**Background**

Factories that feed their machines from overhead busway need a fusible busway plug-in unit: a box that hangs on the busway, taps its bars and feeds one load through a switch and three fuses. Electricians refit it whenever machines move. It sells in the middle of the market, so cost matters, but after safety. We expect 1,500 a year.

**Goals**

- Feed one three-phase load with earth: 600 V AC, 60 Hz, 400 A continuous, on a 22 kA supply.
- Take class R or class J fuses, as ordered. Class R units must refuse class H fuses.
- Make and break at a speed that the operator can't influence.
- Work from the floor with a hook stick, at no more than 250 N at the handle's end.
- Keep the door shut when on, and the switch off when the door is open. Lock off with a 6 mm padlock shackle.
- Let no finger reach live metal with the switch off and the door open.
- Connect earth first.
- Stay within 1,200 mm long, so that units fit at every second opening, 620 mm high and 80 kg.

**Constraints**

- Indoor use; UL 857, UL 248 and UL 486.
- Between opposite live parts: 25.4 mm through air, 50.8 mm over surfaces. To earthed metal: 12.7 mm through air. Across an open pole: 25.4 mm. Test voltage 2,200 V.
- Busway: openings every 610 mm. Rails 149 mm over all and 23 mm wide, the top one slotted for M8. Phase bars 6.35 × 51 mm, 36, 56 and 76 mm below the rail top, bared alternately 58 mm apart. Earth bar underside 9 mm below the rail top, its edge in line with the phase bars.
- Cables: one 600 kcmil per phase, earth 3 to 1/0 AWG, 3 in conduit.
- The maker is a switchgear firm with machining, presses, sheet-metal work, welding and finishing, and suppliers of castings, forgings, mouldings, extrusions, springs and insulation.

**Design reasoning**

## What the unit has to stand

- **Weight:** 80 kg at the limit is 785 N. It must hang on the rails, never on the copper.
- **Hand:** 250 N at the outer end of the handle's eye, 254 mm from the shaft, is 63.5 N m. The shaft, the interlock and the padlock parts see this when someone forces them.
- **Current:** 400 A continuous, with about 170 W lost at full load, mostly in the fuses (an estimate).
- **Arc:** three poles break 600 V at whatever pace the operator pulls.

## Four choices that fix the layout

| Choice | Taken | Rejected | Why it loses |
|---|---|---|---|
| Poles | Lying, stacked at 115 mm pitch | Upright, side by side | One pole is 610 mm long over its two bases; the 620 mm height leaves no room for cable |
| Fitting | Slides straight on | Hooks on, then swings in | Jaws with 0.2 mm of play, reaching 29 mm past the rail face, accept only 0.4° |
| Bus contact | Jaws bolted tight afterwards | Spring clips | At an estimated 1,100 N a bar, three clips need 0.3 × 2 × 1,100 × 3 = 2 kN to push on, overhead |
| Snap action | Spring on a separate toggle | Spring on the rotor | Dead centre would fall at 20° of the rotor's 40°; the blades leave the contacts after about 15°, still at hand speed |

The case is 1,067 mm long: 298 mm for cable at the left, the poles, then 159 mm for the bus connection. The mechanism sits above the poles.

## Hanging it on a live busway

Two hook feet ride on the top rail while the unit slides in, and an M8 pin then screws down into a rail slot. Below, two brackets pass under the bottom rail. A stirrup on each pulls the rail's flange down onto the bracket. Its M6 screw, at 1.5 N m, gives 1.5 / (0.2 × 0.006) = 1,250 N.

Each jaw has two 3.42 mm copper leaves, 6.55 mm apart, on a 6.35 mm bar. The jaws float 1.3 mm up and down in their block, so they follow the bars and carry no weight. The M8 jaw stud is cast into an epoxy boss, with 10.7 mm of resin between its head and the hexagon that the fitter turns. A steel sleeve under the head carries the clamping force, so the resin sees only torque.

All three phases pass through one opening, so no steel ring closes round a single phase. The earth spring (18 × 2.66 mm, 48 mm²) touches about 10 mm before the jaws.

## Closing and opening at the spring's pace

The handle turns 85°, and a link turns the drive crank 150°. The crank's slot pushes the toggle to dead centre and then lets it fly ahead.

- **Main spring:** 4.5 mm wire at about 22 N/mm, compressed 41 mm at dead centre: about 910 N.
- **Timing:** it passes centre at 67° of the handle when closing. When opening it does so with 29° still to go.
- **Torque against drag:** contact drag is about 59 N × 0.3 × 6 faces × (0.085 + 0.024) m = 12 N m. The spring gives 24 to 26 N m while the blades wipe on, and 18 N m when the toggle strikes the rotor crank to open.
- **Hand force:** the toggle needs 26.4 N m at most. Through cranks of 71.5 and 50 mm that is 38 N m at the handle, or 149 N at the eye's outer end, before friction and the handle spring.

The toggle turns on an axle in its own bridge, so 910 N never reaches the rotor's bush. A light spring on the link holds the handle at either end.

Each pole opens inside a chute with five notched steel plates, which split and cool the arc. The gas leaves toward the end wall, away from the door.

Each fixed contact is 54 mm high, but cut down to 48 at the corner toward the hinge. The full corner would leave the open blades 25.6 mm away on nominal sizes; cut down, it leaves 31.3. The cut takes about 1% of the contact area, as most of it falls in the bevel.

- **Play:** 0.4 / 25.4 × 51 = 0.8 mm between blades and rotor, 0.25 / 25.4 × 51 = 0.5 between rotor and crank, and 0.5 in the bushes: 1.8.
- **Tolerances:** 1.2 mm in heights, 0.5 in screw holes, 1.0 through a rotor bar 0.2 under size, and 0.3 at the stop and the blades' edges: 3.0.
- **Left at worst:** 31.3 - 1.8 - 3.0 = 26.5 mm.

## Keeping hands and copper apart

With the switch on, a finger on the handle crank bars the door's catch. With the door open, a sprung slide bars that finger. A padlock joins an arm on the shaft to a bracket on the roof.

The line side stays live when off, so it lies in a laminate box: a shield in front, barriers above and below, and guards toward the fuses. Each blade passes through its own 5.8 mm slot. Right of the pan, barriers that ended level with its face would leave 18 to 20 mm behind them, wide enough for a finger. The top and floor barriers therefore reach back there, to 2.5 mm from the rear wall.

A pin in each load terminal stands in the notch of a class R fuse and blocks class H. For class J the load base moves 114 mm to a second set of holes, without the pin.

## Materials and processes at 1,500 a year

| Pieces | Material | Process and what it asks |
|---|---|---|
| Case, door, shroud halves | DC01, 1.52 and 1.9 mm | Laser, fold, powder coat; no dies to pay for |
| Hooks, stirrups, cranks, handle | S355 | Laser, fold where needed, zinc plate |
| Toggle | 42CrMo4 | Laser, drill, harden; it takes the blows |
| Terminals, fixed contacts, straps | Copper ETP, 6.35 mm | Laser, bend where needed at 8 mm radius; plate, but coat the straps with plastic |
| Blades, fuse clamps, arc plates | Copper ETP; DC01 | Blanked; 9,000 to 22,500 a year pay for dies |
| Bases, jaw block, caps, chutes | BMC | Compression moulded; draft |
| Barriers, guards, shield, liner | GPO-3 laminate | Routed; inside corners of at least 2 mm radius |
| Rotor | G10 laminate | Sawn from 25.4 mm square bar, at most 0.2 under size; drilled |
| Handle shaft | 11SMnPb30 | Turned, flats milled |
| Lugs | 6101-T6 | Extruded, sawn, drilled, tinned |

Fuses, latch, screws, washers and standard pins are bought.

## Order of assembly

1. Weld the shroud and ribs to the body; fit the left wall, liner, earth parts and jaw block.
2. Build the poles and mechanism on the pan, then lower it in as one unit.
3. Fit the straps, shield, jaw caps and jaw bolts.
4. Fit the top wall, handle, clamps, fuses and door.
5. Try the interlock through the open right end, then close it and add the hooks.

## Check against the brief

| Target | Verdict |
|---|---|
| 400 A continuous | To be tested. Straps run at 400 / 203 = 2.0 A/mm², but 2.7 beside a bolt hole |
| 22 kA supply | To be tested |
| Class R or J; class H refused | Met: 295 mm for class R, 295 - 114 = 181 for class J. The pin stands 14 mm off the middle of a 41.3 mm blade, so one without a notch can't seat |
| Speed independent of the hand | Met by the toggle's free travel; speed to be tested |
| 250 N at the handle | 149 N from the main spring, about 175 N estimated in all; to be tested. A hook at the eye's inner end needs twice the force, about 350 N, so the eye must be shortened to start 254 × 175 / 250 = 178 mm from the shaft |
| Door interlock, padlock | Met in their movements; 10 mm holes for the 6 mm shackle. Strength isn't shown: shaft, crank finger, slide and padlock parts must be worked out at 63.5 N m before release |
| Finger safety | To be tested |
| Earth first | Met, by about 10 mm |
| 1,200 × 620 mm | Met: 1,072 over a screw head, 558 over the top channel |
| 80 kg | 69 kg estimated; to be weighed |
| 25.4 mm between phases | Met for exposed copper at the terminals: 30. Not yet shown at the jaws: A and C stand 40 - 13.4 = 26.6 apart on nominal sizes, but 1.3 of float in each slot could bring them to 24.0. The bars' positions, side play and all tolerances must be added up, and the leaves made thinner or narrower if less than 25.4 is left. Inside the caps two stud tips lie 10 apart and rely on the cap walls |
| 50.8 mm over surfaces | To be measured on the first mouldings |
| 12.7 mm to earthed metal | Met for bare metal: 14 at the jaw block's screws, 17 at the upper jaw, 20 at the rotor bracket. The upper jaw's stud head is 8.4 from the shroud, and relies on the resin around it |
| 25.4 mm across an open pole | Met: 31.3 on nominal sizes, 26.5 with all play and tolerances against it |
| 2,200 V | To be tested |
| Cables and conduit | Met: 24 mm lug bore, 91 mm knockout; 10 mm earth lug bore for the 9.5 mm of 1/0 AWG |
| Busway fit | Jaws drawn to the brief's sizes. The hook pins stand 1,019 mm apart; whether the rail has slots there is to be asked of the buyer |
| UL 857, UL 248, UL 486 | Fuses are bought to UL 248; the unit and its own lugs are to be tested to the other two |
| Middle price | Not costed |

One weak spot can't stay. Nothing stops the unit being fitted or removed while on, so it must be padlocked off first. An interlock between handle and busway must bar both, within the 250 N. That need is missed: what feels the rail, and how it holds the handle shaft and the unit, has still to be worked out. The model below lacks this interlock, and can't be released without it.

Two further weak spots stay open. The interlock has no release from outside; the buyer has yet to say whether one is needed. The contacts and hinges need regular grease; the interval must be worked out and put to the buyer.

design.py (build123d, millimetres) builds the pieces and their assembly, and ends with product, the parts list, where each made piece names the folder of its shop programs. Its other words: bodies: what moves as one, the first standing still; joins: how the copies of a body hold; joints: a tree, each at 0 in the pose drawn; stops: copies that meet at the end of a range; loops: pins that close a linkage; followers: pushed along until they touch; springs: their two ends; order: each copy with the way it comes from, and how far; show: about six seconds of the product at work; stands: false if it is held, hung or bolted down; mounted: what a wall, door or bench holds; set: formed after fitting; along: threaded on before the wire is fixed; pushed: stays until it is moved on; part_of: the larger machine; seat: steadied by a rider; yearly: how many are made in a year; spec: the ratings, loads, sizes and flows of such a product; turn: leaves its place by turning; tools: tool points with their payload; harnesses: wires and cables with their ends, holds and runs, cut to length. Part 1 of 3:

FILE: design.py
"""Fusible busway plug-in unit: 400 A, 600 V, three poles, three wires and earth. Drawn switched off."""
from math import asin, atan2, degrees, radians, sin, sqrt, tan

from build123d import *


RIGHT, FRONT, UP = Vector(1, 0, 0), Vector(0, 1, 0), Vector(0, 0, 1)
LEFT, REAR, DOWN = -RIGHT, -FRONT, -UP
STANDING, HANGING = (Align.CENTER, Align.CENTER, Align.MIN), (Align.CENTER, Align.CENTER, Align.MAX)

# Stock and usual holes
SHEET, HEAVY, STRONG, STRIP, PLATE, BAR, THICK = 1.52, 1.9, 2.66, 3.42, 4.76, 6.35, 7.94
BAR_BEND, DRAFT, PLAY = 8, 1, 0.3
PILOT, CLEAR, CLINCH, CLEAR_M8, BASE_PILOT, VENT_PILOT = 5, 7, 8.7, 9, 4.3, 2.55
ROUTED_R = 2  # inside corners of the laminates

# Case; its origin is the rear lower left corner
LENGTH, DEPTH, HEIGHT = 1067, 292, 533
LIP, FLANGE, EDGE = 22, 24, 12
FRAME, FRAME_SCREW_Z = 46, 18  # return flange round the door opening
LIP_XS = [EDGE + i * (LENGTH - 2 * EDGE) / 7 for i in range(8)]
END_XS, LIP_Z = (EDGE, LENGTH - EDGE), HEIGHT - LIP / 2
END_SCREW_ZS, TOP_SCREW_YS = (60, 174, 431), (37, 116, 195, 274)
CHANNEL_YS, CHANNEL_XS, CHANNEL_H = TOP_SCREW_YS[1:3], (324, 912), 25
BOND_SCREW, LINER_RIVET = Vector(0, 45, 317), (913, 0, 314)
SPARE_HOLES = [(x, 0, z) for x in (815, 840) for z in (344, 380)] + [(328, 0, 368), (358, 0, 270)]
EARTH_BOLTS, NECK_HOLE = [(270, 0, 101), (270, 0, 361)], 6.6
KNOCKOUT, KNOCKOUT_D = (130, 150), 91  # for 3 in conduit

# Hooks and clamps, for the maker's own busway housing; the unit slides straight on, with its hook pins raised and its stirrups off
RAIL_Z, RAIL_H, RAIL_Y, RAIL_W = 150, 149, -96, 23  # the rail, with corners of radius 3
HOOK_W, HOOK_H, HOOK_SCREWS, RAIL_PLAY = 28.5, 53, (9, 42), 1
HOOK_FOOT_XS, HOOK_FOOT_YS, HOOK_PIN_L = (14, 34), (-116, -70), 20
CLAMP_XS, CLAMP_W, CLAMP_H, CLAMP_REACH, CLAMP_NOSE_H = (46, 833), 78, 78, 134, 26
CLAMP_HOLES = [(-13.5, 0, -66), (13.5, 0, -66)]
STIRRUP_W, STIRRUP_DROP, STIRRUP_NOSE, DRAW_SCREW, DRAW_SCREW_Y, DOG_D, DOG_L = 14, 27, 8, 28, -115, 4, 2
RIB_XS, RIB_W, RIB_CROWN, HOOK_BAR_L = (72.5, CLAMP_XS[1]), 92, 52, 180
HOOK_Z, STIRRUP_Y = RAIL_Z + RAIL_H + RAIL_PLAY, STIRRUP_W / 2 - CLAMP_REACH
HOOK_PIN = Vector(sum(HOOK_FOOT_XS) / 2, RAIL_Y - RAIL_W / 2, HOOK_Z)

# Shroud and jaws, for bus bars 6.35 thick
SHROUD, SHROUD_W, SHROUD_H, SHROUD_R = Vector(958, 0, 236), 150, 122, 8
JAWS = [(29, 27), (-29, 7), (29, -13)]  # phases A, B, C from the middle of the shroud
JAW_W, JAW_TIP, JAW_BOLT_Y, LAP, SOLDER = 32, -125, -76, 61, 0.1
JAW_HALF = BAR / 2 + SOLDER + STRIP
LEAD_IN, LEAD_ANGLE = 2, 25
LEAD_L = LEAD_IN / tan(radians(LEAD_ANGLE))
LAP_RIVETS, LAP_RIVET_D, LAP_HOLE, LAP_RIVET_HEAD = [(0, -14, 0), (0, -48, 0)], 6, 6.4, 10.5
BLOCK_Y, BLOCK_DEPTH, BLOCK_WEB, BLOCK_RIM, BLOCK_GROOVE, BLOCK_GROOVE_W = -42, 24, 8, 6, 16, 4
BLOCK_LUG, BLOCK_SCREW_ZS, BLOCK_PILOT, BLOCK_PILOT_L = Vector(20, 18, 14), (-18, 18), 5.5, 16
CAP_W, CAP_H, CAP_L, CAP_WALL = 44, 38, 56, 3
BOSS_D, BOSS_NECK, BOSS_STEP, BOSS_H = 30, 25, 16, 40
HEX_AF, HEX_L, HEX_SUNK, JAW_STUD_L, JAW_STUD_SUNK, JAW_SLEEVE_D, CONE_WASHER = 12.7, 22, 14, 40, 10, 12, 2
EARTH_SCREW, EARTH_T, EARTH_W = Vector(-57, -64, SHROUD_H / 2), STRONG, 18

# Pan and poles; a pole's origin lies on its base, behind the rotor axis
PAN_XS, PAN_ZS, STANDOFF = (293, 905), (22, 513), 20
PAN_SCREWS = [(358, 0, 40), (358, 0, 495), (353, 0, 368), (890, 0, 370)]
BASE_H, DECK, BASE_WALL, BARRIER_T, LINER_T = 50, 5, 4, 2.4, 1.6
ROTOR_X, POST_H, POLE_PITCH, MIDDLE_POLE = 725, 75, 115, 250
PAN_Y = SHEET + STANDOFF
DECK_Y = PAN_Y + BASE_H
POLE_ZS = [MIDDLE_POLE + i * POLE_PITCH for i in (1, 0, -1)]
FUSE_L, FUSE_D, FUSE_BLADE_L, FUSE_BLADE_W, CLASS_J_L = 295, 66, 47.6, 41.3, 181  # UL 248 class R, 400 A, 600 V, with the longest body
FUSE_END, PAD_X, PAD_L, PAD_W, PAD_STUD = -53, -70, 57, 80, 25.5  # terminal nuts are tightened to 10 N m
FUSE_X = FUSE_END - FUSE_L / 2
LOAD_X = 2 * FUSE_X - PAD_X
REJECTOR, REJECTOR_D, REJECTOR_L = Vector(20, 0, 14), 6, 22  # stands in the notch of a class R blade, and keeps a class H fuse out
FOOT_W, LAP_Z, LINE_STUD_XS = 45, 28, (146, 169)
TONGUE_XS, TONGUE_H, TONGUE_CUT = (64, 96), 54, (24, 6)  # the corner toward the hinge is cut off, to keep clear of the open blades
LINE_BASE_XS, LOAD_BASE_XS = (-97, 183), (-96, 27)
LUG_X, LUG_W, LUG_TANG, LUG_BARREL, LUG_H, LUG_T, LUG_BORE, LUG_STUD = -48, 44, 28, 32, 58, 10, 24, 11.5
EARTH_LUG = dict(width=22, tang=24, barrel=18, height=28, thick=6, bore=10, screw=10)
PAD_STUDS = [(0, 0, z) for z in (-PAD_STUD, PAD_STUD)]
HINGE_STUDS = [(PAD_X, 0, z) for _, _, z in PAD_STUDS]
LINE_STUDS = [(x, 0, LAP_Z) for x in LINE_STUD_XS]
LUG_STUDS = [(LUG_X, 0, z) for z in (-LUG_STUD, LUG_STUD)]
BOSS_Z = 48  # the screw bosses run into the side walls
LINE_BOSSES = [(x, -BASE_H, side * BOSS_Z) for x, side in ((-25, -1), (-25, 1), (50, 1), (145, -1))]
LOAD_BOSSES = [(x, -BASE_H, side * BOSS_Z) for x in (-76, 7) for side in (-1, 1)]
SHIELD_XS, SHIELD_TAB, TAB_L, TAB_H = (48, 332), 152, 30, 8
BARRIER_XS, BARRIER_TABS, FLOOR_TABS = (-432, 183), (-360, -140, SHIELD_TAB), (60, SHIELD_TAB)
BARRIER_HEEL = STANDOFF - 2.5  # top and floor barriers reach so far back beside the pan, just clear of liner and rib
FLOOR_BARRIER = Vector(ROTOR_X, PAN_Y, POLE_ZS[2] - POLE_PITCH / 2)

# Blades and arc chutes
BLADE_L, BLADE_W, HUB_D, BLADE_BOLT, ROTOR_SWING, BLADE_SHOULDER = 102, 32, 58, 44, 40, 30
BLADE_SPACER = 6  # keeps the open blades apart, and is free once they grip the fixed contact; contacts and hinges are greased
CONTACT_SPRING = BLADE_SHOULDER - BAR - 2 * STRIP
ROTOR_SQ, BUSH_D, BUSH_COLLAR, END_FLOAT, SHELF_Z, CROSS_PIN = 25.4, 42, 7.8, 0.5, 70, 4  # the blades slide freely along the rotor
CHUTE_X, CHUTE_L, CHUTE_H, CHUTE_IN, CHUTE_OUT, CHUTE_WALL, CHUTE_FOOT = 60, 65, 144, 16, 24, 4, 6
CHUTE_SCREWS = [(CHUTE_X + x, 0, -38) for x in (6, CHUTE_L - 6)]
ARC_X, ARC_YS, ARC_L, ARC_W = 77, [62 + 9 * i for i in range(5)], 47.6, 39.6
VENT_SCREWS, SHIELD_SCREWS = [(0, 48, -20), (0, 126, 20)], [(7, CHUTE_H, z) for z in (-20, 20)]
GUARD_SLOT_L, GUARD_SLOT_W = 90, 5.8

# Snap mechanism; heights count from the top of its plate, angles from +x at mid travel
MECH_Z, FOOT_H, FOOT_SCREW = 437, 42, 29
ROTOR, SHAFT = Vector(ROTOR_X, DECK_Y + POST_H, MECH_Z), Vector(970, 235, MECH_Z)
MECH_SCREW_XS, SHELF_SCREW_XS = (-120, 20, 160), (-22, 22)
HANDLE_SWING, TOGGLE_OFF, TOGGLE_ON = 85, 55, ROTOR_SWING  # the toggle rests so far to each side of dead centre
TOGGLE_SWING, FREE_SWING = TOGGLE_OFF + TOGGLE_ON, TOGGLE_OFF
DRIVE_SWING = TOGGLE_SWING + FREE_SWING
SPRING_WAY, PIN_OFF, LINK_WAY = 180, 125, 281
SPRING_R, PIN_R, DRIVE_R, ANCHOR_R, ROTOR_STOP_R, HANDLE_STOP_R = 60, 40, 50, 200, 45, 55
CRANK_R = DRIVE_R * sin(radians(DRIVE_SWING / 2)) / sin(radians(HANDLE_SWING / 2))
ARM_W, LINK_W, LINK_KNEE, AXLE_D, AXLE_L, PIN_D, STOP_D, STOP_SHANK = 20, 28, Vector(35, -16), 15.875, 27, 8, 15.875, 10
DRIVE_PIN_L, DRIVE_PIN_LEVEL = 22, 1.5  # ends just over the plate, so that it cannot drop out of the drive crank
PIVOT_D, PIVOT_HEAD, PIVOT_HEAD_H, PIVOT_SHANK, TAIL_H = 10, 16, 2.5, 7, 2
CRANK_LEVEL = END_FLOAT + BUSH_COLLAR
TOGGLE_LEVEL, ROD_LEVEL, SHIM = CRANK_LEVEL + PLATE, CRANK_LEVEL + 2 * PLATE, 0.2
DRIVE_LEVEL, LINK_LEVEL = ROD_LEVEL + SHIM, ROD_LEVEL + SHIM + PLATE
BRIDGE_LEVEL, BRIDGE_W, BRIDGE_LEG, BRIDGE_END, AXLE_SPACER = 30, 40, 75, 105, 6.5
BRIDGE_SCREWS = [(x, y, 0) for x in (-11, 11) for y in (9 - BRIDGE_END, BRIDGE_END - 9)]
PEG_NECK, PEG_HEAD, PLATE_PEG_L, LINK_PEG_L, HOOK_WIRE = 5.6, 3.5, 45, 16, 2  # DIN 1469
ROD_SHOULDER, ROD_W, ROD_TAIL, SEAT_R, SEAT_RIM, SEAT_BORE, SOCKET_D = 22, 17, 11.6, 14, 2, 12.5, 22
SHAFT_D, SHAFT_HOLE, JOURNAL_D, FLATS, SPACER_D, GROOVE_D, GROOVE_W, SHAFT_TIP = 25.4, 28.6, 12, 14, 22, 10, 1.3, 3
FINGER_R, FINGER_W, CATCH_R, CATCH_W, SLIDE_TRAVEL, SLIDE_PIN, SLIDE_BACK, SLIDE_SPRING = 57, 12, 45, 16, 14, -40, -68, 30
SLIDE_TAB = (-CATCH_W / 2, 14)
SLIDE_STOP = Vector(SLIDE_TAB[1] + PLAY + STOP_D / 2, CATCH_R - STRIP / 2 + SLIDE_TRAVEL)  # a second rotor stop backs the slide's tab
ROTOR_TOP = MECH_Z + TOGGLE_LEVEL - PLAY
ROTOR_FOOT = SHELF_Z - PLATE - 12
CROSS_PIN_ZS = (SHELF_Z + CRANK_LEVEL + CROSS_PIN / 2, SHELF_Z - PLATE - END_FLOAT - CROSS_PIN / 2)

# Handle
HANDLE_Z, HANDLE_L, HANDLE_W, EYE_L, EYE_W = 544, 284, 46, 128, 22
PADLOCK, PADLOCK_D, PADLOCK_SCREWS = Vector(0, 65), 10, [(-24, -20, 0), (-60, -20, 0)]  # overhangs the front, for a 6 mm shackle
HANDLE_SEAT = HANDLE_Z - PLATE - MECH_Z
SHAFT_TOP, SHAFT_FOOT = HANDLE_Z - MECH_Z + THICK - 0.5, -PLATE - END_FLOAT - GROOVE_W - SHAFT_TIP

# Door; its origin lies on the pivot axis, at half height
DOOR_DEPTH, DOOR_L, DOOR_H, DOOR_WASHER, DOOR_SWING = 24, 1010, 465, 2, 90
DOOR = Vector(30, DEPTH + DOOR_DEPTH / 2, HEIGHT / 2)
HINGE_SCREW_XS, LATCH_X, LATCH_GRIP, LATCH_SQ = (EDGE, 2 * DOOR.X - EDGE), 968, 27.5, 8
CAM_L, CAM_W = 32, 26
CATCH = Vector(SHAFT.X, DEPTH + DOOR_DEPTH - SHEET, MECH_Z + 9)
DOOR_BOND, RING_SEAT = Vector(110, DEPTH + DOOR_DEPTH, 440), SHEET + 5.2
CLIP_H = 5
WALL_CLIP, DOOR_CLIP = BOND_SCREW + (SHEET, 150), DOOR_BOND + (0, -SHEET, -60)
CATCH_RIVETS = [(0, 0, 17), (0, 0, 31)]
DOOR_FOOT, HINGE_REACH, STAY_SHOULDER, WASHER = (HEIGHT - DOOR_H) / 2, DOOR.X - EDGE, 10, 1.6
HINGE_DROP = DOOR_FOOT - DOOR_WASHER - FRAME_SCREW_Z
STAY_PIN = Vector(DOOR.X + 540, DOOR.Y, DOOR_FOOT)
STAY = Vector(DOOR.X + 360, DOOR.Y, DOOR_FOOT - WASHER - STAY_SHOULDER + DOOR_WASHER)


def polar(radius, angle):
    return (RIGHT * radius).rotate(Axis.Z, angle)


def heading(way):
    return degrees(atan2(way.Y, way.X))


def stop_angle(radius):
    """Between an arm and the stop pin that it touches."""
    return degrees(asin((ARM_W + STOP_D) / 2 / radius))


# Pins of the mechanism with the switch off, each from its own axis
SPRING_PIN, ANCHOR = polar(SPRING_R, SPRING_WAY + TOGGLE_OFF), polar(ANCHOR_R, SPRING_WAY)
DRIVE_PIN = polar(PIN_R, PIN_OFF)
LINK_PIN, CRANK_PIN = polar(DRIVE_R, LINK_WAY + DRIVE_SWING / 2), polar(CRANK_R, LINK_WAY + HANDLE_SWING / 2)
ROTOR_STOP = polar(ROTOR_STOP_R, LINK_WAY)
HANDLE_STOP_WAY = LINK_WAY - HANDLE_SWING / 2 - stop_angle(HANDLE_STOP_R)
HANDLE_STOP = polar(HANDLE_STOP_R, HANDLE_STOP_WAY)
LINK, ROD = SHAFT + CRANK_PIN - ROTOR - LINK_PIN, ANCHOR - SPRING_PIN
SEAT = ROD.length - SEAT_RIM
SOCKET = ANCHOR + (-sqrt(SEAT_R ** 2 - SOCKET_D ** 2 / 4), 0, ROD_LEVEL + STRIP / 2)
PLATE_PEG, LINK_PEG = Vector(111, BRIDGE_END - 10), LINK_PIN + LINK / 2
PULL, PULL_LEVEL = LINK_PEG - PLATE_PEG, LINK_LEVEL + LINK_PEG_L - PEG_HEAD
SPRINGS = {
    "main": dict(wire=4.5, outer=27, active_coils=16, free_length=157, fitted_length=SEAT - ROD_SHOULDER),
    "contact": dict(wire=2.2, outer=15, active_coils=3, free_length=20, fitted_length=CONTACT_SPRING),
    "slide": dict(wire=1, outer=11, active_coils=12, free_length=55, fitted_length=SLIDE_SPRING),
    "handle": dict(wire=HOOK_WIRE, outer=16, active_coils=26, free_length=81, fitted_length=PULL.length + PEG_NECK + HOOK_WIRE, ends="hooks"),
}


def shifted(points, *origins):
    return [Vector(origin) + Vector(point) for origin in origins for point in points]


def facing(way, points):
    """Places whose z axis points that way."""
    return [Plane(Vector(point), z_dir=way).location for point in points]


# Screws, on the outer face of the case or of the pan
END_SCREWS = [(x, 0, z) for x in END_XS for z in END_SCREW_ZS]
LIP_SCREWS = [(x, -SHEET, LIP_Z) for x in LIP_XS]
TOP_SCREWS = [(x, y, HEIGHT) for x in END_XS for y in TOP_SCREW_YS if y not in CHANNEL_YS]
CHANNEL_END_SCREWS = [(x, y, HEIGHT + SHEET) for x in END_XS for y in CHANNEL_YS]
CHANNEL_SCREWS = [(x, y, HEIGHT + SHEET) for x in CHANNEL_XS for y in CHANNEL_YS]
FRAME_ZS = (FRAME_SCREW_Z, HEIGHT - FRAME_SCREW_Z)
FRAME_SCREWS = [(x, DEPTH, z) for x in END_XS for z in FRAME_ZS]
HINGE_SCREWS = [(x, DEPTH + HEAVY, z) for x in HINGE_SCREW_XS for z in FRAME_ZS]
STAY_SCREWS = [(STAY.X + x, DEPTH + HEAVY, STAY.Z - HINGE_DROP) for x in (-HINGE_REACH, HINGE_REACH)]
HOOK_HOLES = [(x, 0, HOOK_Z + z) for x in END_XS for z in HOOK_SCREWS]
HOOK_PINS = [HOOK_PIN, HOOK_PIN + RIGHT * (LENGTH - 2 * HOOK_PIN.X)]
CLAMPS = [Vector(x, 0, RAIL_Z) for x in CLAMP_XS]
RIB_SCREWS = [(RIB_XS[1] + x, PAN_Y, PAN_SCREWS[1][2]) for x, _, _ in CLAMP_HOLES]  # hold the pan beside the mechanism
STANDOFFS = PAN_SCREWS + shifted(CLAMP_HOLES, CLAMPS[1])
POLES = [Vector(ROTOR_X, DECK_Y, z) for z in POLE_ZS]
LOADS = shifted([(LOAD_X, 0, 0)], *POLES)
BASE_SCREWS = shifted(LINE_BOSSES, *POLES) + shifted(LOAD_BOSSES, *LOADS)
FOOT_SCREWS = [(ROTOR_X + x, PAN_Y, MECH_Z - PLATE + FOOT_SCREW) for x in MECH_SCREW_XS]
FOOT_SCREWS += [(ROTOR_X + x, PAN_Y, SHELF_Z - FOOT_SCREW) for x in SHELF_SCREW_XS]
BLOCK_SCREWS = [(side * SHROUD_W / 2, BLOCK_Y - BLOCK_LUG.Y / 2, z) for side in (-1, 1) for z in BLOCK_SCREW_ZS]
HASP = Vector(SHAFT.X, SHAFT.Y, HEIGHT) + PADLOCK
ROOF_SCREWS = TOP_SCREWS + CHANNEL_END_SCREWS + CHANNEL_SCREWS + shifted(PADLOCK_SCREWS, HASP + UP * STRIP)
CASE_SCREWS = [(way, Vector(point)) for way, points in [
    (REAR, END_SCREWS + LIP_SCREWS), (UP, ROOF_SCREWS), (FRONT, HINGE_SCREWS + STAY_SCREWS + FRAME_SCREWS[2:] + RIB_SCREWS)] for point in points]


def holes(way, d, points, reach=8):
    """Round holes in the piece being built, to both sides of each point."""
    with Locations(*facing(way, points)):
        Cylinder(d / 2, 2 * reach, mode=Mode.SUBTRACT)


def cored(way, d, points, depth):
    """Moulded holes, with draft."""
    with Locations(*facing(way, points)):
        Cone(d / 2, d / 2 - depth / 100, depth, align=STANDING, mode=Mode.SUBTRACT)


def block(xs, ys, zs, mode=Mode.ADD):
    with Locations((min(xs), min(ys), min(zs))):
        Box(*(abs(b - a) for a, b in (xs, ys, zs)), align=Align.MIN, mode=mode)


def bent(plane, line, thick, span, radius=None):
    """Sheet folded along a middle line, from span[0] to span[1] off the plane."""
    with BuildPart() as sheet:
        with BuildSketch(plane.offset(span[0])):
            with BuildLine():
                FilletPolyline(*line, radius=(radius or thick) + thick / 2)
            trace(line_width=thick)
        extrude(amount=span[1] - span[0], dir=plane.z_dir)
    return sheet.part


def arm(tip, width=ARM_W, root=Vector()):
    """A round-ended arm in the sketch being drawn."""
    with Locations((root + tip) / 2):
        SlotCenterToCenter((tip - root).length, width, rotation=heading(tip - root))


def bow(radius, start, sweep, width, mode=Mode.ADD):
    """A round-ended arc about the origin of the sketch being drawn."""
    SlotArc(Edge.make_circle(radius, start_angle=start, end_angle=start + sweep), width, mode=mode)


def flatted_hole():
    with BuildSketch() as hole:
        Circle(SHAFT_D / 2 + 0.1)
        Rectangle(2 * SHAFT_D, FLATS + 0.15, mode=Mode.INTERSECT)
    return hole.sketch


# Case

def make_body():
    mid = SHEET / 2
    with BuildPart() as body:
        add(bent(Plane.YZ, [(mid, HEIGHT - 2 * SHEET), (mid, mid), (DEPTH - mid, mid), (DEPTH - mid, FRAME)], SHEET, (0, LENGTH)))
        with BuildSketch(Plane.XZ), Locations((SHROUD.X, SHROUD.Z)):
            RectangleRounded(SHROUD_W - 2 * HEAVY, SHROUD_H - 2 * HEAVY, SHROUD_R - HEAVY)
        extrude(amount=-SHEET, mode=Mode.SUBTRACT)
        with BuildSketch(Plane(KNOCKOUT)):
            for start in (0, 120, 240):
                bow(KNOCKOUT_D / 2 - mid, start, 115, SHEET)
        extrude(amount=SHEET, dir=UP, mode=Mode.SUBTRACT)
        with Locations(*EARTH_BOLTS):
            Box(NECK_HOLE, 2 * SHEET, NECK_HOLE, mode=Mode.SUBTRACT)
        holes(REAR, CLEAR, END_SCREWS + LIP_SCREWS[::7] + HOOK_HOLES + STANDOFFS + FRAME_SCREWS)
        holes(REAR, PILOT, LIP_SCREWS[1:7] + HINGE_SCREWS[2:] + STAY_SCREWS)
        holes(REAR, CLINCH, shifted(CLAMP_HOLES, CLAMPS[0]))
        holes(REAR, 6, SPARE_HOLES)
        holes(REAR, 4.1, [LINER_RIVET])
    return body.part


def make_top_wall():
    mid, top = SHEET / 2, HEIGHT - SHEET / 2
    with BuildPart() as wall:
        add(bent(Plane.YZ, [(-mid, HEIGHT - LIP), (-mid, top), (DEPTH - mid, top), (DEPTH - mid, HEIGHT - FRAME)], SHEET, (0, LENGTH)))
        holes(REAR, CLEAR, LIP_SCREWS + FRAME_SCREWS)
        holes(REAR, PILOT, HINGE_SCREWS[2:])
        holes(UP, CLEAR, TOP_SCREWS + CHANNEL_END_SCREWS)
        holes(UP, PILOT, CHANNEL_SCREWS + shifted(PADLOCK_SCREWS, HASP))
        holes(UP, SHAFT_HOLE, [(SHAFT.X, SHAFT.Y, HEIGHT)])
    return wall.part


def make_top_channel():
    near, far = CHANNEL_YS
    foot, top, side = HEIGHT + SHEET / 2, HEIGHT + CHANNEL_H - SHEET / 2, EDGE + SHEET / 2
    with BuildPart() as channel:
        line = [(near - EDGE, foot), (near + side, foot), (near + side, top), (far - side, top), (far - side, foot), (far + EDGE, foot)]
        add(bent(Plane.YZ, line, SHEET, (3, LENGTH - 3)))
        holes(UP, CLEAR, CHANNEL_SCREWS + CHANNEL_END_SCREWS)
    return channel.part


def make_end_wall(right=False):
    mid, inside, corner = SHEET / 2, 1.5 * SHEET, 3 * SHEET
    with BuildPart() as wall:
        add(bent(Plane.XY, [(FLANGE, inside), (mid, inside), (mid, DEPTH - inside), (FRAME - 4, DEPTH - inside)], SHEET, (corner, HEIGHT - corner)))
        add(bent(Plane.XZ, [(FLANGE, inside), (mid, inside), (mid, HEIGHT - inside), (FLANGE, HEIGHT - inside)], SHEET, (corner - DEPTH, -corner)))
        holes(REAR, PILOT, END_SCREWS + LIP_SCREWS[:1] + FRAME_SCREWS)
        holes(REAR, CLEAR, HOOK_HOLES)
        holes(UP, PILOT, TOP_SCREWS + CHANNEL_END_SCREWS)
        if right:
            mirror(about=Plane.YZ, mode=Mode.REPLACE)
        else:
            holes(LEFT, 6.4, [BOND_SCREW])
    return wall.part


def make_door():
    half, mid, corner = DOOR_DEPTH / 2, SHEET / 2, 2 * SHEET
    face, side = half - mid, DOOR_H / 2 - mid
    with BuildPart() as door:
        add(bent(Plane.YZ, [(-half, -side), (face, -side), (face, side), (-half, side)], SHEET, (half + corner, DOOR_L - corner)))
        add(bent(Plane.XY, [(half + mid, -half), (half + mid, face), (DOOR_L - mid, face), (DOOR_L - mid, -half)], SHEET, (corner - DOOR_H / 2, DOOR_H / 2 - corner)))
        with BuildSketch(Plane.XY.offset(side), Plane.XY.offset(-side)):  # pivot ears
            arm(RIGHT * DOOR_DEPTH, DOOR_DEPTH - 2 * corner)
            Circle(4.1, mode=Mode.SUBTRACT)
        extrude(amount=mid, both=True)
        with BuildSketch(Plane.XZ), Locations((LATCH_X, 0)):  # usual cut-out for a quarter-turn latch
            Circle(11.25)
            Rectangle(20.2, 20.2, mode=Mode.INTERSECT)
        extrude(amount=-half, mode=Mode.SUBTRACT)
        holes(FRONT, 4.1, shifted(CATCH_RIVETS, CATCH - DOOR))
        holes(FRONT, 6.4, [DOOR_BOND - DOOR])
        holes(UP, 6.2, [STAY_PIN - DOOR])
    return door.part


def make_hinge_bracket():  # a third one carries the stay
    foot = HEAVY / 2 - DOOR_DEPTH / 2
    with BuildPart() as bracket:
        add(bent(Plane.YZ, [(foot, -HINGE_DROP - 8), (foot, -HEAVY / 2), (10, -HEAVY / 2)], HEAVY, (-HINGE_REACH - 9, HINGE_REACH + 9)))
        fillet(bracket.edges().filter_by(Axis.Z).group_by(Axis.Y)[-1], 6)
        holes(UP, 6.2, [(0, 0, 0)])
        holes(FRONT, CLEAR, [(x, foot, -HINGE_DROP) for x in (-HINGE_REACH, HINGE_REACH)])
    return bracket.part


def make_door_stay():  # the end of its slot stops the open door
    shut, wide = STAY_PIN.X - STAY.X - 3, (polar(STAY_PIN.X - DOOR.X, DOOR_SWING) + LEFT * (STAY.X - DOOR.X)).length - 0.3
    with BuildPart() as stay:
        with BuildSketch():
            arm(RIGHT * wide)
            Circle(4.1, mode=Mode.SUBTRACT)
            with Locations(((shut + wide) / 2, 0)):
                SlotCenterToCenter(wide - shut, 8.6, mode=Mode.SUBTRACT)
        extrude(amount=STRIP)
    return stay.part


def make_door_catch():
    tab = SHAFT.Y + CATCH_R + STRIP / 2 - CATCH.Y
    with BuildPart() as catch:
        add(bent(Plane.YZ, [(-STRIP / 2, 39), (-STRIP / 2, 0), (tab, 0), (tab, 16)], STRIP, (-CATCH_W / 2, CATCH_W / 2)))
        holes(FRONT, 4.1, CATCH_RIVETS)
    return catch.part


def make_latch_cam(bevelled=True):  # its ramps draw the door in
    with BuildPart() as cam:
        with BuildSketch():
            arm(RIGHT * CAM_L, CAM_W)
            Rectangle(LATCH_SQ + 0.15, LATCH_SQ + 0.15, mode=Mode.SUBTRACT)
        extrude(amount=-STRIP)
        if bevelled:
            with BuildSketch(Plane.YZ):
                Polygon((CAM_W / 2, -LEAD_IN), (CAM_W / 2, 0), (CAM_W / 2 - LEAD_L, 0), align=None)
                mirror(about=Plane.YZ)
            extrude(amount=CAM_L + CAM_W, both=True, mode=Mode.SUBTRACT)
    return cam.part


def make_handle():
    with BuildPart() as handle:
        with BuildSketch():
            with Locations(((HANDLE_W - HANDLE_L) / 2, 0)):
                RectangleRounded(HANDLE_L, HANDLE_W, 6)
            with Locations((HANDLE_W / 2 - HANDLE_L + 7 + EYE_L / 2, 3)):  # eye for the hook stick
                RectangleRounded(EYE_L, EYE_W, 5, mode=Mode.SUBTRACT)
            add(flatted_hole(), mode=Mode.SUBTRACT)
        extrude(amount=THICK)
    return handle.part


def make_padlock_arm():
    with BuildPart() as lock_arm:
        with BuildSketch():
            Circle(HANDLE_W / 2 - 1)
            arm(PADLOCK)
            add(flatted_hole(), mode=Mode.SUBTRACT)
        extrude(amount=PLATE)
        holes(UP, PADLOCK_D, [PADLOCK])
    return lock_arm.part


def make_padlock_bracket():
    with BuildPart() as bracket:
        with BuildSketch() as outline:
            Polygon((-70, -30), (10, -30), (10, 10), (-10, 10), (-30, -10), (-70, -10), align=None)
            fillet(outline.vertices(), 6)
        extrude(amount=STRIP)
        holes(UP, PADLOCK_D, [(0, 0, 0)])
        holes(UP, CLEAR, PADLOCK_SCREWS)
    return bracket.part


# Mounting on the busway

def make_hook(right=False):
    mid, nose, (tip, web) = PLATE / 2, RAIL_Y + PLATE / 2, HOOK_FOOT_XS
    with BuildPart() as hook:
        add(bent(Plane.XY, [(0, -mid), (HOOK_W - mid, -mid), (web - mid, nose), (tip, nose)], PLATE, (0, HOOK_H)))
        block((0, web), HOOK_FOOT_YS, (0, BAR), Mode.SUBTRACT)
        holes(REAR, CLEAR, [(EDGE, 0, z) for z in HOOK_SCREWS])
        if right:
            mirror(about=Plane.YZ, mode=Mode.REPLACE)
    return hook.part


def make_hook_foot():
    """Carries the unit on the top rail while the jaws slide on; then its pin is screwed down into a slot of the rail."""
    (left, right), (far, near) = HOOK_FOOT_XS, HOOK_FOOT_YS
    with BuildPart() as foot:
        with BuildSketch(), Locations((0, (far + near) / 2 - HOOK_PIN.Y)):
            RectangleRounded(right - left, near - far, 2)
        extrude(amount=BAR)
        holes(UP, 8, [(0, 0, 0)])
    return foot.part


def make_hook_bar():  # tapped for a hook, and welded along its edge to the end wall
    with BuildPart() as bar:
        with BuildSketch(Plane.XZ), Locations((0, sum(HOOK_SCREWS) / 2)):
            RectangleRounded(2 * (EDGE - 2 * SHEET), HOOK_BAR_L, 2)
        extrude(amount=-BAR)
        holes(FRONT, 6, [(0, 0, z) for z in HOOK_SCREWS])
    return bar.part


def make_wall_rib():  # takes a clamp's thrust to floor and top
    foot, crown, side = HEAVY / 2, STANDOFF - 1.5 * HEAVY, RIB_CROWN / 2
    with BuildPart() as rib:
        line = [(-RIB_W / 2, foot), (-side, foot), (-side, crown), (side, crown), (side, foot), (RIB_W / 2, foot)]
        add(bent(Plane.XY, line, HEAVY, (3 * SHEET, HEIGHT - 3 * SHEET)))
        holes(FRONT, 10.5, shifted(CLAMP_HOLES, (0, crown, RAIL_Z)))
        holes(FRONT, PILOT, shifted(RIB_SCREWS, LEFT * RIB_XS[1]))
        holes(FRONT, 14, shifted(CLAMP_HOLES[:1], CLAMPS[0] + LEFT * RIB_XS[0]))
    return rib.part


def make_clamp_bracket():
    mid, corner, side = STRONG / 2, 2 * STRONG, CLAMP_W / 2 - STRONG / 2
    shoulder, neck = STIRRUP_W - CLAMP_REACH, CLAMP_W / 2 - BAR - PLAY
    cheek, tab = shoulder + STIRRUP_NOSE, RAIL_Y + mid
    with BuildPart() as bracket:
        add(bent(Plane.XZ, [(-side, -CLAMP_H), (-side, -mid), (side, -mid), (side, -CLAMP_H)], STRONG, (corner, -cheek - STRONG)))
        with BuildSketch(Plane.YZ):
            Polygon((cheek, -CLAMP_NOSE_H), (cheek, -CLAMP_H), (0, -CLAMP_H), (0, 22 - CLAMP_H), align=None)
        extrude(amount=CLAMP_W, both=True, mode=Mode.SUBTRACT)
        add(bent(Plane.YZ, [(-mid, -CLAMP_H), (-mid, -mid), (cheek, -mid)], STRONG, (corner - CLAMP_W / 2, CLAMP_W / 2 - corner)))
        block((-CLAMP_W / 2, CLAMP_W / 2), (shoulder, cheek), (-STRONG, 0))
        block((-neck, neck), (-CLAMP_REACH, shoulder), (-STRONG, 0))
        for x in (-side, side):  # the stirrup's legs lean on the cheeks
            block((x - mid, x + mid), (shoulder + PLAY, cheek + STRONG), (-CLAMP_NOSE_H, -10))
        # A tab, lanced out of the top, bears on the side of the rail
        for xs in ((-21, -15), (15, 21)):
            block(xs, (RAIL_Y - corner, RAIL_Y + 14), (-STRONG, 0), Mode.SUBTRACT)
        block((-16, 16), (RAIL_Y - STRONG, RAIL_Y + 40), (-STRONG, 0), Mode.SUBTRACT)
        add(bent(Plane.YZ, [(cheek, -mid), (tab, -mid), (tab, 12)], STRONG, (-15, 15)))
        holes(REAR, CLEAR, CLAMP_HOLES)
        holes(UP, DOG_D + 0.2, [(0, DRAW_SCREW_Y, 0)])  # the clamp screw's point keeps the stirrup on
    return bracket.part


def make_stirrup():
    """Its two noses pull the rail's flange down on the bracket; the screw stands in line with them, and is tightened to 1.5 N m."""
    side, floor, half = CLAMP_W / 2 - BAR / 2, BAR / 2 - STIRRUP_DROP, STIRRUP_W / 2
    screw = FRONT * (DRAW_SCREW_Y - STIRRUP_Y)
    with BuildPart() as stirrup:
        add(bent(Plane.XZ, [(-side, 0), (-side, floor), (side, floor), (side, 0)], BAR, (-half, half), 11))
        with BuildSketch(Plane.XY.offset(floor)):  # tongue for the screw
            arm(screw, 24)
        extrude(amount=BAR / 2, both=True)
        with BuildSketch(Plane.YZ.offset(-side), Plane.YZ.offset(side)):
            Polygon((-half, 0), (half + STIRRUP_NOSE, 0), (half + STIRRUP_NOSE, 4), (half, STIRRUP_NOSE), (-half, STIRRUP_NOSE), align=None)
        extrude(amount=BAR / 2, both=True)
        holes(UP, 6, [screw + UP * floor])
    return stirrup.part


# Bus connection

def make_shroud_half(upper=True):
    side, top = SHROUD_W / 2 - HEAVY / 2, (SHROUD_H / 2 - HEAVY / 2) * (1 if upper else -1)
    with BuildPart() as half:
        add(bent(Plane.XZ, [(-side, 0), (-side, top), (side, top), (side, 0)], HEAVY, (0, -RAIL_Y), SHROUD_R - HEAVY))
        holes(UP, BOSS_D + 1.5, [(x, JAW_BOLT_Y, top) for x, _ in (JAWS[:2] if upper else JAWS[2:])])
        holes(RIGHT, CLEAR, BLOCK_SCREWS)
        holes(UP, 6.6, [EARTH_SCREW])
    return half.part


def make_shroud_flange():
    with BuildPart() as flange:
        with BuildSketch(Plane.XZ):
            RectangleRounded(SHROUD_W + 11, SHROUD_H + 16, SHROUD_R + 5)
            RectangleRounded(SHROUD_W + PLAY, SHROUD_H + PLAY, SHROUD_R, mode=Mode.SUBTRACT)
        extrude(amount=PLATE)
    return flange.part


def make_jaw_block(drilled=True):
    """Hollow ribs between the jaws give 50.8 of creepage over both faces; the slots let the jaws float to their bars."""
    width, height = SHROUD_W - 2 * HEAVY - 0.1, SHROUD_H - 2 * HEAVY - 2 * PLAY

    def tee(wide, mode=Mode.ADD):
        Rectangle(wide, SHROUD_H, mode=mode)
        with Locations((SHROUD_W / 4, JAWS[1][1])):
            Rectangle(SHROUD_W / 2, wide, mode=mode)

    with BuildPart() as jaw_block:
        with BuildSketch(Plane.XZ):
            RectangleRounded(width, height, SHROUD_R - 1)
        extrude(amount=-BLOCK_DEPTH, taper=DRAFT / 2)
        with BuildSketch(Plane.XZ), Locations(*[(side * (width - BLOCK_LUG.X) / 2, z) for side in (-1, 1) for z in BLOCK_SCREW_ZS]):
            Rectangle(BLOCK_LUG.X, BLOCK_LUG.Z)
        extrude(amount=BLOCK_LUG.Y, taper=DRAFT / 2)
        with BuildSketch(Plane.XZ.offset(-BLOCK_WEB)) as pockets:  # cored from inside the case
            Rectangle(width - 2 * BLOCK_RIM, height - 2 * BLOCK_RIM)
            tee(BLOCK_GROOVE_W + 2 * BASE_WALL, Mode.SUBTRACT)
            fillet(pockets.vertices(), 3)
        extrude(amount=-BLOCK_DEPTH, taper=-DRAFT, mode=Mode.SUBTRACT)
        with BuildSketch(Plane.XZ):
            tee(BLOCK_GROOVE_W)
            Rectangle(width - 2 * BASE_WALL, height - 2 * BASE_WALL, mode=Mode.INTERSECT)
        extrude(amount=-BLOCK_GROOVE, taper=DRAFT, mode=Mode.SUBTRACT)
        with BuildSketch(Plane.XZ), Locations(*JAWS):
            Rectangle(JAW_W + 2 * PLAY, 2 * (JAW_HALF + RAIL_PLAY + PLAY))
        extrude(amount=-BLOCK_DEPTH, taper=-DRAFT, mode=Mode.SUBTRACT)
        if drilled:
            holes(RIGHT, BLOCK_PILOT, shifted(BLOCK_SCREWS, (0, -BLOCK_Y, 0)), reach=BLOCK_PILOT_L + 0.5)
    return jaw_block.part


def make_jaw_leaf(countersunk=True):
    with BuildPart() as leaf:
        with BuildSketch(Plane.YZ):
            Polygon((0, 0), (0, STRIP), (JAW_TIP, STRIP), (JAW_TIP, LEAD_IN), (JAW_TIP + LEAD_L, 0), align=None)
        extrude(amount=JAW_W / 2, both=True)
        holes(UP, CLEAR_M8, [(0, JAW_BOLT_Y, 0)])
        if countersunk:
            with Locations(*shifted(LAP_RIVETS, UP * STRIP)):
                CounterSinkHole(LAP_HOLE / 2, LAP_RIVET_HEAD / 2, counter_sink_angle=90)
    return leaf.part


def make_jaw_plate(thick=BAR, bore=CLEAR_M8):  # bridges from the strap's end toward the bus bar
    with BuildPart() as plate:
        with BuildSketch():
            RectangleRounded(JAW_W, 36, 3)
            Circle(bore / 2, mode=Mode.SUBTRACT)
        extrude(amount=thick)
    return plate.part


def make_jaw_nut():
    return make_jaw_plate(THICK, 8)


def make_jaw_cap():
    with BuildPart() as cap:
        with BuildSketch(Plane.XZ):
            Rectangle(CAP_W, CAP_H)
        extrude(amount=CAP_L, taper=DRAFT)
        chamfer(cap.faces().sort_by(Axis.Y)[0].edges().filter_by(Axis.Z), 4)
        with BuildSketch(Plane.XZ):
            RectangleRounded(JAW_W + 2.6, CAP_H - 2 * CAP_WALL, 1.5)
        extrude(amount=CAP_L - CAP_WALL, taper=DRAFT, mode=Mode.SUBTRACT)
        with BuildSketch(Plane.XZ.offset(CAP_L)):
            Rectangle(JAW_W + PLAY, 2 * JAW_HALF + PLAY)
        extrude(amount=-CAP_WALL, mode=Mode.SUBTRACT)
        holes(UP, BOSS_D + 2 * PLAY, [(0, JAW_BOLT_Y - BLOCK_Y, CAP_H / 2)])
    return cap.part


def make_jaw_boss():
    """The insulator between the live stud of a jaw and the hexagon that the fitter tightens to 5 N m.
    A steel sleeve under the stud's head bears on the conical washer, so that the resin carries no clamping force."""
    with BuildPart() as boss:
        Cylinder(BOSS_D / 2, BOSS_STEP, align=STANDING)
        Cylinder(BOSS_NECK / 2, BOSS_H, align=STANDING)
        fillet(boss.edges().filter_by(GeomType.CIRCLE), 1)
        add(Pos(0, 0, JAW_STUD_SUNK) * make_bolt(8, JAW_STUD_L), mode=Mode.SUBTRACT)
        Cylinder(JAW_SLEEVE_D / 2, JAW_STUD_SUNK, align=STANDING, mode=Mode.SUBTRACT)
        add(Pos(0, 0, BOSS_H - HEX_SUNK) * make_drive_hex(), mode=Mode.SUBTRACT)
    return boss.part


def make_drive_hex():
    with BuildPart() as drive:
        with BuildSketch():
            RegularPolygon(HEX_AF / 2, 6, major_radius=False)
        extrude(amount=HEX_L)
    return drive.part


def make_earth_spring():
    """Drawn free. Its crown slides under the busway's earth bar, 9 below the top of the rail, before the jaws touch, and is pressed 2 down.
    Its tail butts on the jaw block, so that it cannot swivel."""
    tail = BLOCK_Y - EARTH_SCREW.Y - PLAY
    with BuildPart() as spring:
        add(bent(Plane.YZ, [(tail, -EARTH_T / 2), (-15, -EARTH_T / 2), (-38, -10), (-66, -4), (-79, -10)], EARTH_T, (-EARTH_W / 2, EARTH_W / 2), 5))
        holes(UP, 6.6, [(0, 0, 0)])
    return spring.part


def make_line_strap(phase):
    x, z = SHROUD.X + JAWS[phase][0], SHROUD.Z + JAWS[phase][1]
    rise, level = POLE_ZS[phase] + LAP_Z - z, DECK_Y + 1.5 * BAR
    studs = [(ROTOR_X + stud - x, level, rise) for stud in LINE_STUD_XS]
    with BuildPart() as strap:
        add(bent(Plane.YZ, [(-LAP, 0), (level, 0), (level, rise)], BAR, (-JAW_W / 2, JAW_W / 2), BAR_BEND))
        block((studs[0][0] - 12, JAW_W / 2), (level - BAR / 2, level + BAR / 2), (rise - JAW_W / 2, rise + JAW_W / 2))
        holes(FRONT, CLEAR_M8, studs)
        holes(UP, LAP_HOLE, LAP_RIVETS)
    return strap.part


def make_liner():
    with BuildPart() as liner:
        with BuildSketch(Plane.XZ):
            RectangleRounded(SHROUD_W + 6, 3 * POLE_PITCH, 5)
            RectangleRounded(SHROUD_W - 30, SHROUD_H - 30, 5, mode=Mode.SUBTRACT)
        extrude(amount=-LINER_T)
        holes(REAR, 4.1, shifted([LINER_RIVET], -SHROUD))
        holes(REAR, CLINCH + 1, shifted(PAN_SCREWS[-1:], -SHROUD))
    return liner.part


# Poles

def make_pan():
    face, (low, high) = PAN_Y - HEAVY / 2, PAN_ZS
    with BuildPart() as pan:
        add(bent(Plane.YZ, [(SHEET + 1, low), (face, low), (face, high), (SHEET + 1, high)], HEAVY, PAN_XS))
        for z in PAN_ZS:  # the flanges end short of the rib
            block((RIB_XS[1] - RIB_W / 2 - 3, LENGTH), (0, PAN_Y), (z - 5, z + 5), Mode.SUBTRACT)
        block((SHROUD.X - SHROUD_W / 2, LENGTH), (0, PAN_Y), (SHROUD.Z - 30, SHROUD.Z + 44), Mode.SUBTRACT)
        tabs = [(x, z + POLE_PITCH / 2) for x in BARRIER_TABS for z in POLE_ZS] + [(x, FLOOR_BARRIER.Z) for x in FLOOR_TABS]
        with BuildSketch(Plane.XZ), Locations(*shifted(tabs, RIGHT * ROTOR_X)):
            Rectangle(TAB_L + 2 * ROUTED_R, BARRIER_T + PLAY)
        extrude(amount=-PAN_Y, mode=Mode.SUBTRACT)
        for z in (FLOOR_BARRIER.Z, FLOOR_BARRIER.Z + 3 * POLE_PITCH):  # open to the edge, for the heels of floor and top barrier
            block((ROTOR_X + SHIELD_TAB, LENGTH), (0, PAN_Y), (z - (BARRIER_T + PLAY) / 2, z + (BARRIER_T + PLAY) / 2), Mode.SUBTRACT)
        holes(FRONT, CLINCH, shifted(STANDOFFS, (0, PAN_Y, 0)) + FOOT_SCREWS)
        holes(FRONT, CLEAR, RIB_SCREWS)
        holes(FRONT, 5.5, BASE_SCREWS + shifted(shifted(LOAD_BOSSES, *LOADS), (FUSE_L - CLASS_J_L, 0, 0)))  # class J is set at the works, without the rejection pin
    return pan.part


def make_base(xs, studs, bosses, pilots=()):
    width, middle = POLE_PITCH - BARRIER_T - 2 * PLAY, Plane.XZ.offset(BASE_H).shift_origin((sum(xs) / 2, -BASE_H, 0))
    with BuildPart() as base:
        with BuildSketch(middle):
            RectangleRounded(xs[1] - xs[0], width, 8)
        extrude(amount=-BASE_H, taper=DRAFT)
        with BuildSketch(middle):
            RectangleRounded(xs[1] - xs[0] - 2 * BASE_WALL, width - 2 * BASE_WALL, 8 - BASE_WALL)
        extrude(amount=DECK - BASE_H, taper=DRAFT, mode=Mode.SUBTRACT)
        with Locations(*facing(FRONT, bosses)):
            Cone(6, 6.6, BASE_H - DECK, align=STANDING)
        cored(FRONT, BASE_PILOT, bosses, 16)
        cored(REAR, CLEAR_M8, studs, DECK)
        if pilots:
            with Locations(*facing(REAR, pilots)):
                Cone(5.6, 5.2, 18, align=STANDING)
            cored(REAR, BASE_PILOT, pilots, 13)
    return base.part


def make_line_base():
    return make_base(LINE_BASE_XS, HINGE_STUDS + LINE_STUDS, LINE_BOSSES, CHUTE_SCREWS)


def make_load_base():
    return make_base(LOAD_BASE_XS, PAD_STUDS + LUG_STUDS, LOAD_BOSSES)


def make_fixed_contact(bevelled=True):
    with BuildPart() as contact:
        add(bent(Plane.YZ, [(TONGUE_H, 0), (BAR / 2, 0), (BAR / 2, FOOT_W)], BAR, TONGUE_XS, BAR_BEND))
        block((TONGUE_XS[1], LINE_STUD_XS[1] + 12), (0, BAR), (LAP_Z - JAW_W / 2, FOOT_W))
        corner, (run, drop) = TONGUE_XS[0], TONGUE_CUT
        with BuildSketch():
            Polygon((corner, TONGUE_H), (corner, TONGUE_H - drop), (corner + run, TONGUE_H), align=None)
        extrude(amount=BAR, both=True, mode=Mode.SUBTRACT)
        if bevelled:
            with BuildSketch(Plane.YZ):
                Polygon((TONGUE_H, BAR / 2 - LEAD_IN), (TONGUE_H, BAR / 2), (TONGUE_H - LEAD_L, BAR / 2), align=None)
                mirror(about=Plane.XZ)
            extrude(amount=TONGUE_XS[1], dir=RIGHT, mode=Mode.SUBTRACT)
        holes(FRONT, 8, LINE_STUDS)
    return contact.part


def make_hinge_terminal():
    with BuildPart() as terminal:
        add(bent(Plane.YZ, [(POST_H, 0), (BAR / 2, 0), (BAR / 2, -FOOT_W)], BAR, (-HUB_D / 2, HUB_D / 2), BAR_BEND))
        with Locations((0, POST_H)):
            Cylinder(HUB_D / 2, BAR)
            Cylinder(19, BAR, mode=Mode.SUBTRACT)
        block((PAD_X - PAD_L / 2, -HUB_D / 2), (0, BAR), (-FOOT_W, JAW_W / 2 - LAP_Z))
        block((PAD_X - PAD_L / 2, PAD_X + PAD_L / 2), (0, BAR), (-FOOT_W, PAD_W / 2))
        holes(FRONT, 8, HINGE_STUDS)
    return terminal.part


def make_load_terminal():
    with BuildPart() as terminal:
        with BuildSketch(Plane.XZ) as outline:
            Rectangle(PAD_L, PAD_W)
            Rectangle(LUG_TANG / 2 + LUG_BARREL - LUG_X, LUG_W + 4, align=(Align.MAX, Align.CENTER))
            fillet(outline.vertices(), 4)
        extrude(amount=-BAR)
        holes(FRONT, 8, PAD_STUDS + LUG_STUDS)
        holes(FRONT, REJECTOR_D, [REJECTOR])
    return terminal.part


def make_fuse_clamp():
    with BuildPart() as clamp:
        with BuildSketch(Plane.XZ):
            RectangleRounded(JAW_W, PAD_W, 4)
        extrude(amount=-BAR)
        holes(FRONT, CLEAR_M8, PAD_STUDS)
    return clamp.part


def lug_section(tang, barrel, height, thick):
    back = -tang / 2 - barrel
    return [(tang / 2, 0), (tang / 2, thick), (-tang / 2, thick), (-tang / 2, height), (back, height), (back, 0)]


def make_lug(width, tang, barrel, height, thick, bore, screw):
    middle = -(tang + barrel) / 2
    with BuildPart() as lug:
        with BuildSketch():
            Polygon(*lug_section(tang, barrel, height, thick), align=None)
        extrude(amount=width / 2, both=True)
        holes(RIGHT, bore, [(middle, thick + 1 + bore / 2, 0)], reach=barrel)
        holes(FRONT, screw, [(middle, height, 0)], reach=height - thick - 1 - bore / 2)
    return lug.part


LOAD_LUG = dict(width=LUG_W, tang=LUG_TANG, barrel=LUG_BARREL, height=LUG_H, thick=LUG_T, bore=LUG_BORE, screw=20)


def make_load_lug():  # UL 486, one cable to 600 kcmil
    with BuildPart() as lug:
        add(make_lug(**LOAD_LUG))
        holes(FRONT, CLEAR_M8, [(0, LUG_T / 2, z) for z in (-LUG_STUD, LUG_STUD)])
    return lug.part


def make_earth_lug():  # UL 486, one cable to 1/0 AWG; the square neck of its bolt keeps it from turning
    with BuildPart() as lug:
        add(make_lug(**EARTH_LUG))
        Box(NECK_HOLE, 2 * EARTH_LUG["thick"], NECK_HOLE, mode=Mode.SUBTRACT)
    return lug.part


def make_blade():
    with BuildPart() as blade:
        with BuildSketch() as outline:
            Rectangle(BLADE_L, BLADE_W, align=(Align.MIN, Align.CENTER))
            fillet(outline.vertices(), 4)
            Circle(HUB_D / 2)
            Rectangle(ROTOR_SQ + 0.4, ROTOR_SQ + 0.4, mode=Mode.SUBTRACT)
        extrude(amount=STRIP)
        holes(UP, 8.4, [(BLADE_BOLT, 0, 0)])
    return blade.part


def make_arc_chute(drilled=True):
    roof, foot = CHUTE_H - CHUTE_WALL - 1, CHUTE_SCREWS[0][2] - 10
    with BuildPart() as chute:
        with BuildSketch(Plane.YZ):
            Polygon((0, foot), (CHUTE_FOOT, foot), (CHUTE_FOOT, -CHUTE_OUT), (CHUTE_H, -CHUTE_OUT), (CHUTE_H, CHUTE_OUT), (BAR + PLAY, CHUTE_OUT),
                    (BAR + PLAY, CHUTE_IN), (roof, CHUTE_IN), (roof, -CHUTE_IN), (0, -CHUTE_IN), align=None)
        extrude(amount=CHUTE_L)
        draft(chute.faces().filter_by(Axis.Z) + chute.faces().filter_by(Axis.Y).sort_by(Axis.Y)[2:], Plane.YZ, DRAFT / 2)
        with BuildSketch(Plane.YZ.offset(ARC_X - CHUTE_X)), Locations(*[(y, 0) for y in ARC_YS]):
            Rectangle(SHEET + 0.1, ARC_W + 0.2)
        extrude(amount=CHUTE_L, taper=-DRAFT / 2, mode=Mode.SUBTRACT)
        cored(FRONT, 5.5, shifted(CHUTE_SCREWS, (-CHUTE_X, 0, 0)), CHUTE_FOOT)
        cored(RIGHT, VENT_PILOT, VENT_SCREWS, 9)
        cored(LEFT, VENT_PILOT, shifted(VENT_SCREWS, (CHUTE_L, 0, 0)), 9)
        if drilled:
            holes(REAR, VENT_PILOT, SHIELD_SCREWS, reach=9)
    return chute.part


def make_arc_plate():
    with BuildPart() as plate:
        with BuildSketch(Plane.XZ) as outline:
            Rectangle(ARC_L, ARC_W, align=(Align.MIN, Align.CENTER))
            Polygon((0, -9.5), (28, -9.5), (38, 0), (28, 9.5), (0, 9.5), align=None, mode=Mode.SUBTRACT)
            fillet(outline.vertices(), 1)
        extrude(amount=SHEET / 2, both=True)
    return plate.part


def make_vent_plate():
    with BuildPart() as vent:
        with BuildSketch(Plane.YZ):
            with Locations((CHUTE_H / 2 + BAR, 0)):
                RectangleRounded(CHUTE_H - 2 * BAR, 2 * CHUTE_OUT + 2, 2)
            with Locations(*[((a + b) / 2, 0) for a, b in zip(ARC_YS, ARC_YS[1:])]):
                SlotOverall(26, 4, rotation=90, mode=Mode.SUBTRACT)
        extrude(amount=LINER_T)
        holes(RIGHT, 3.3, VENT_SCREWS)
    return vent.part


def make_chute_guard():
    """Shuts a bay between fuse and fixed contact; each blade has a slot of its own, too narrow for a finger."""
    with BuildPart() as guard:
        with BuildSketch(Plane.YZ):
            with Locations((CHUTE_H / 2, 0)):
                RectangleRounded(CHUTE_H - 2, POLE_PITCH - BARRIER_T - 2, 2)
            with Locations((POST_H, 0)), GridLocations(0, BAR + STRIP, 1, 2):
                SlotOverall(GUARD_SLOT_L, GUARD_SLOT_W, mode=Mode.SUBTRACT)
        extrude(amount=-BARRIER_T)
        holes(RIGHT, 3.3, VENT_SCREWS)
    return guard.part


def make_line_shield():
    """Covers the front of the fixed contacts and line straps, which stay live with the switch off."""
    with BuildPart() as shield:
        with BuildSketch(Plane.XZ):
            with Locations((sum(SHIELD_XS) / 2, 0)):
                RectangleRounded(SHIELD_XS[1] - SHIELD_XS[0], 3 * POLE_PITCH + 13, 5)
            with Locations((SHIELD_TAB, 0)), GridLocations(0, 3 * POLE_PITCH, 1, 2):
                SlotCenterToCenter(TAB_L + 2 * ROUTED_R, 4, mode=Mode.SUBTRACT)
        extrude(amount=-BARRIER_T)
        holes(FRONT, 3.5, shifted(SHIELD_SCREWS, *[(CHUTE_X, -CHUTE_H, z - MIDDLE_POLE) for z in POLE_ZS]))
    return shield.part


def make_barrier(xs=BARRIER_XS, pan_tabs=BARRIER_TABS, shield_tabs=()):
    depth = BASE_H + CHUTE_H
    with BuildPart() as barrier:
        with BuildSketch() as outline:
            with Locations((xs[1], depth)):
                Rectangle(xs[1] - xs[0], depth + (BARRIER_HEEL if shield_tabs else 0), align=(Align.MAX, Align.MAX))
            if shield_tabs:  # only the heel beside the pan reaches back to the rear wall
                with Locations((SHIELD_TAB, 0)):
                    Rectangle(LENGTH, STANDOFF, align=(Align.MAX, Align.MAX), mode=Mode.SUBTRACT)
            with Locations(*[(x, 0) for x in pan_tabs], *[(x, depth) for x in shield_tabs]):
                Rectangle(TAB_L, 2 * TAB_H)
            fillet(outline.vertices(), ROUTED_R)
        extrude(amount=BARRIER_T / 2, both=True)
        holes(UP, 41, [(0, BASE_H + POST_H, 0)])
    return barrier.part


def make_top_barrier():
    return make_barrier((BARRIER_XS[0], SHIELD_XS[1]), BARRIER_TABS, [SHIELD_TAB])


def make_floor_barrier():
    return make_barrier((SHIELD_XS[0] - 10, SHIELD_XS[1]), FLOOR_TABS, [SHIELD_TAB])


# Rotor and snap mechanism

def make_rotor():
    with BuildPart() as rotor:
        Box(ROTOR_SQ, ROTOR_SQ, ROTOR_TOP - ROTOR_FOOT, align=HANGING)
        holes(RIGHT, CROSS_PIN, [(0, 0, z - ROTOR_TOP) for z in CROSS_PIN_ZS], reach=ROTOR_SQ)
    return rotor.part

def make_rotor_bush():
    with BuildPart() as bush:
        Cone(25, 24.8, BUSH_COLLAR, align=STANDING)
        Cone(BUSH_D / 2 - 0.2, BUSH_D / 2 - 0.1, PLATE, align=HANGING)
        with BuildSketch(Plane.XY.offset(-PLATE)):
            Rectangle(ROTOR_SQ + 0.5, ROTOR_SQ + 0.5)
        extrude(amount=PLATE + BUSH_COLLAR, taper=DRAFT / 2, mode=Mode.SUBTRACT)
    return bush.part
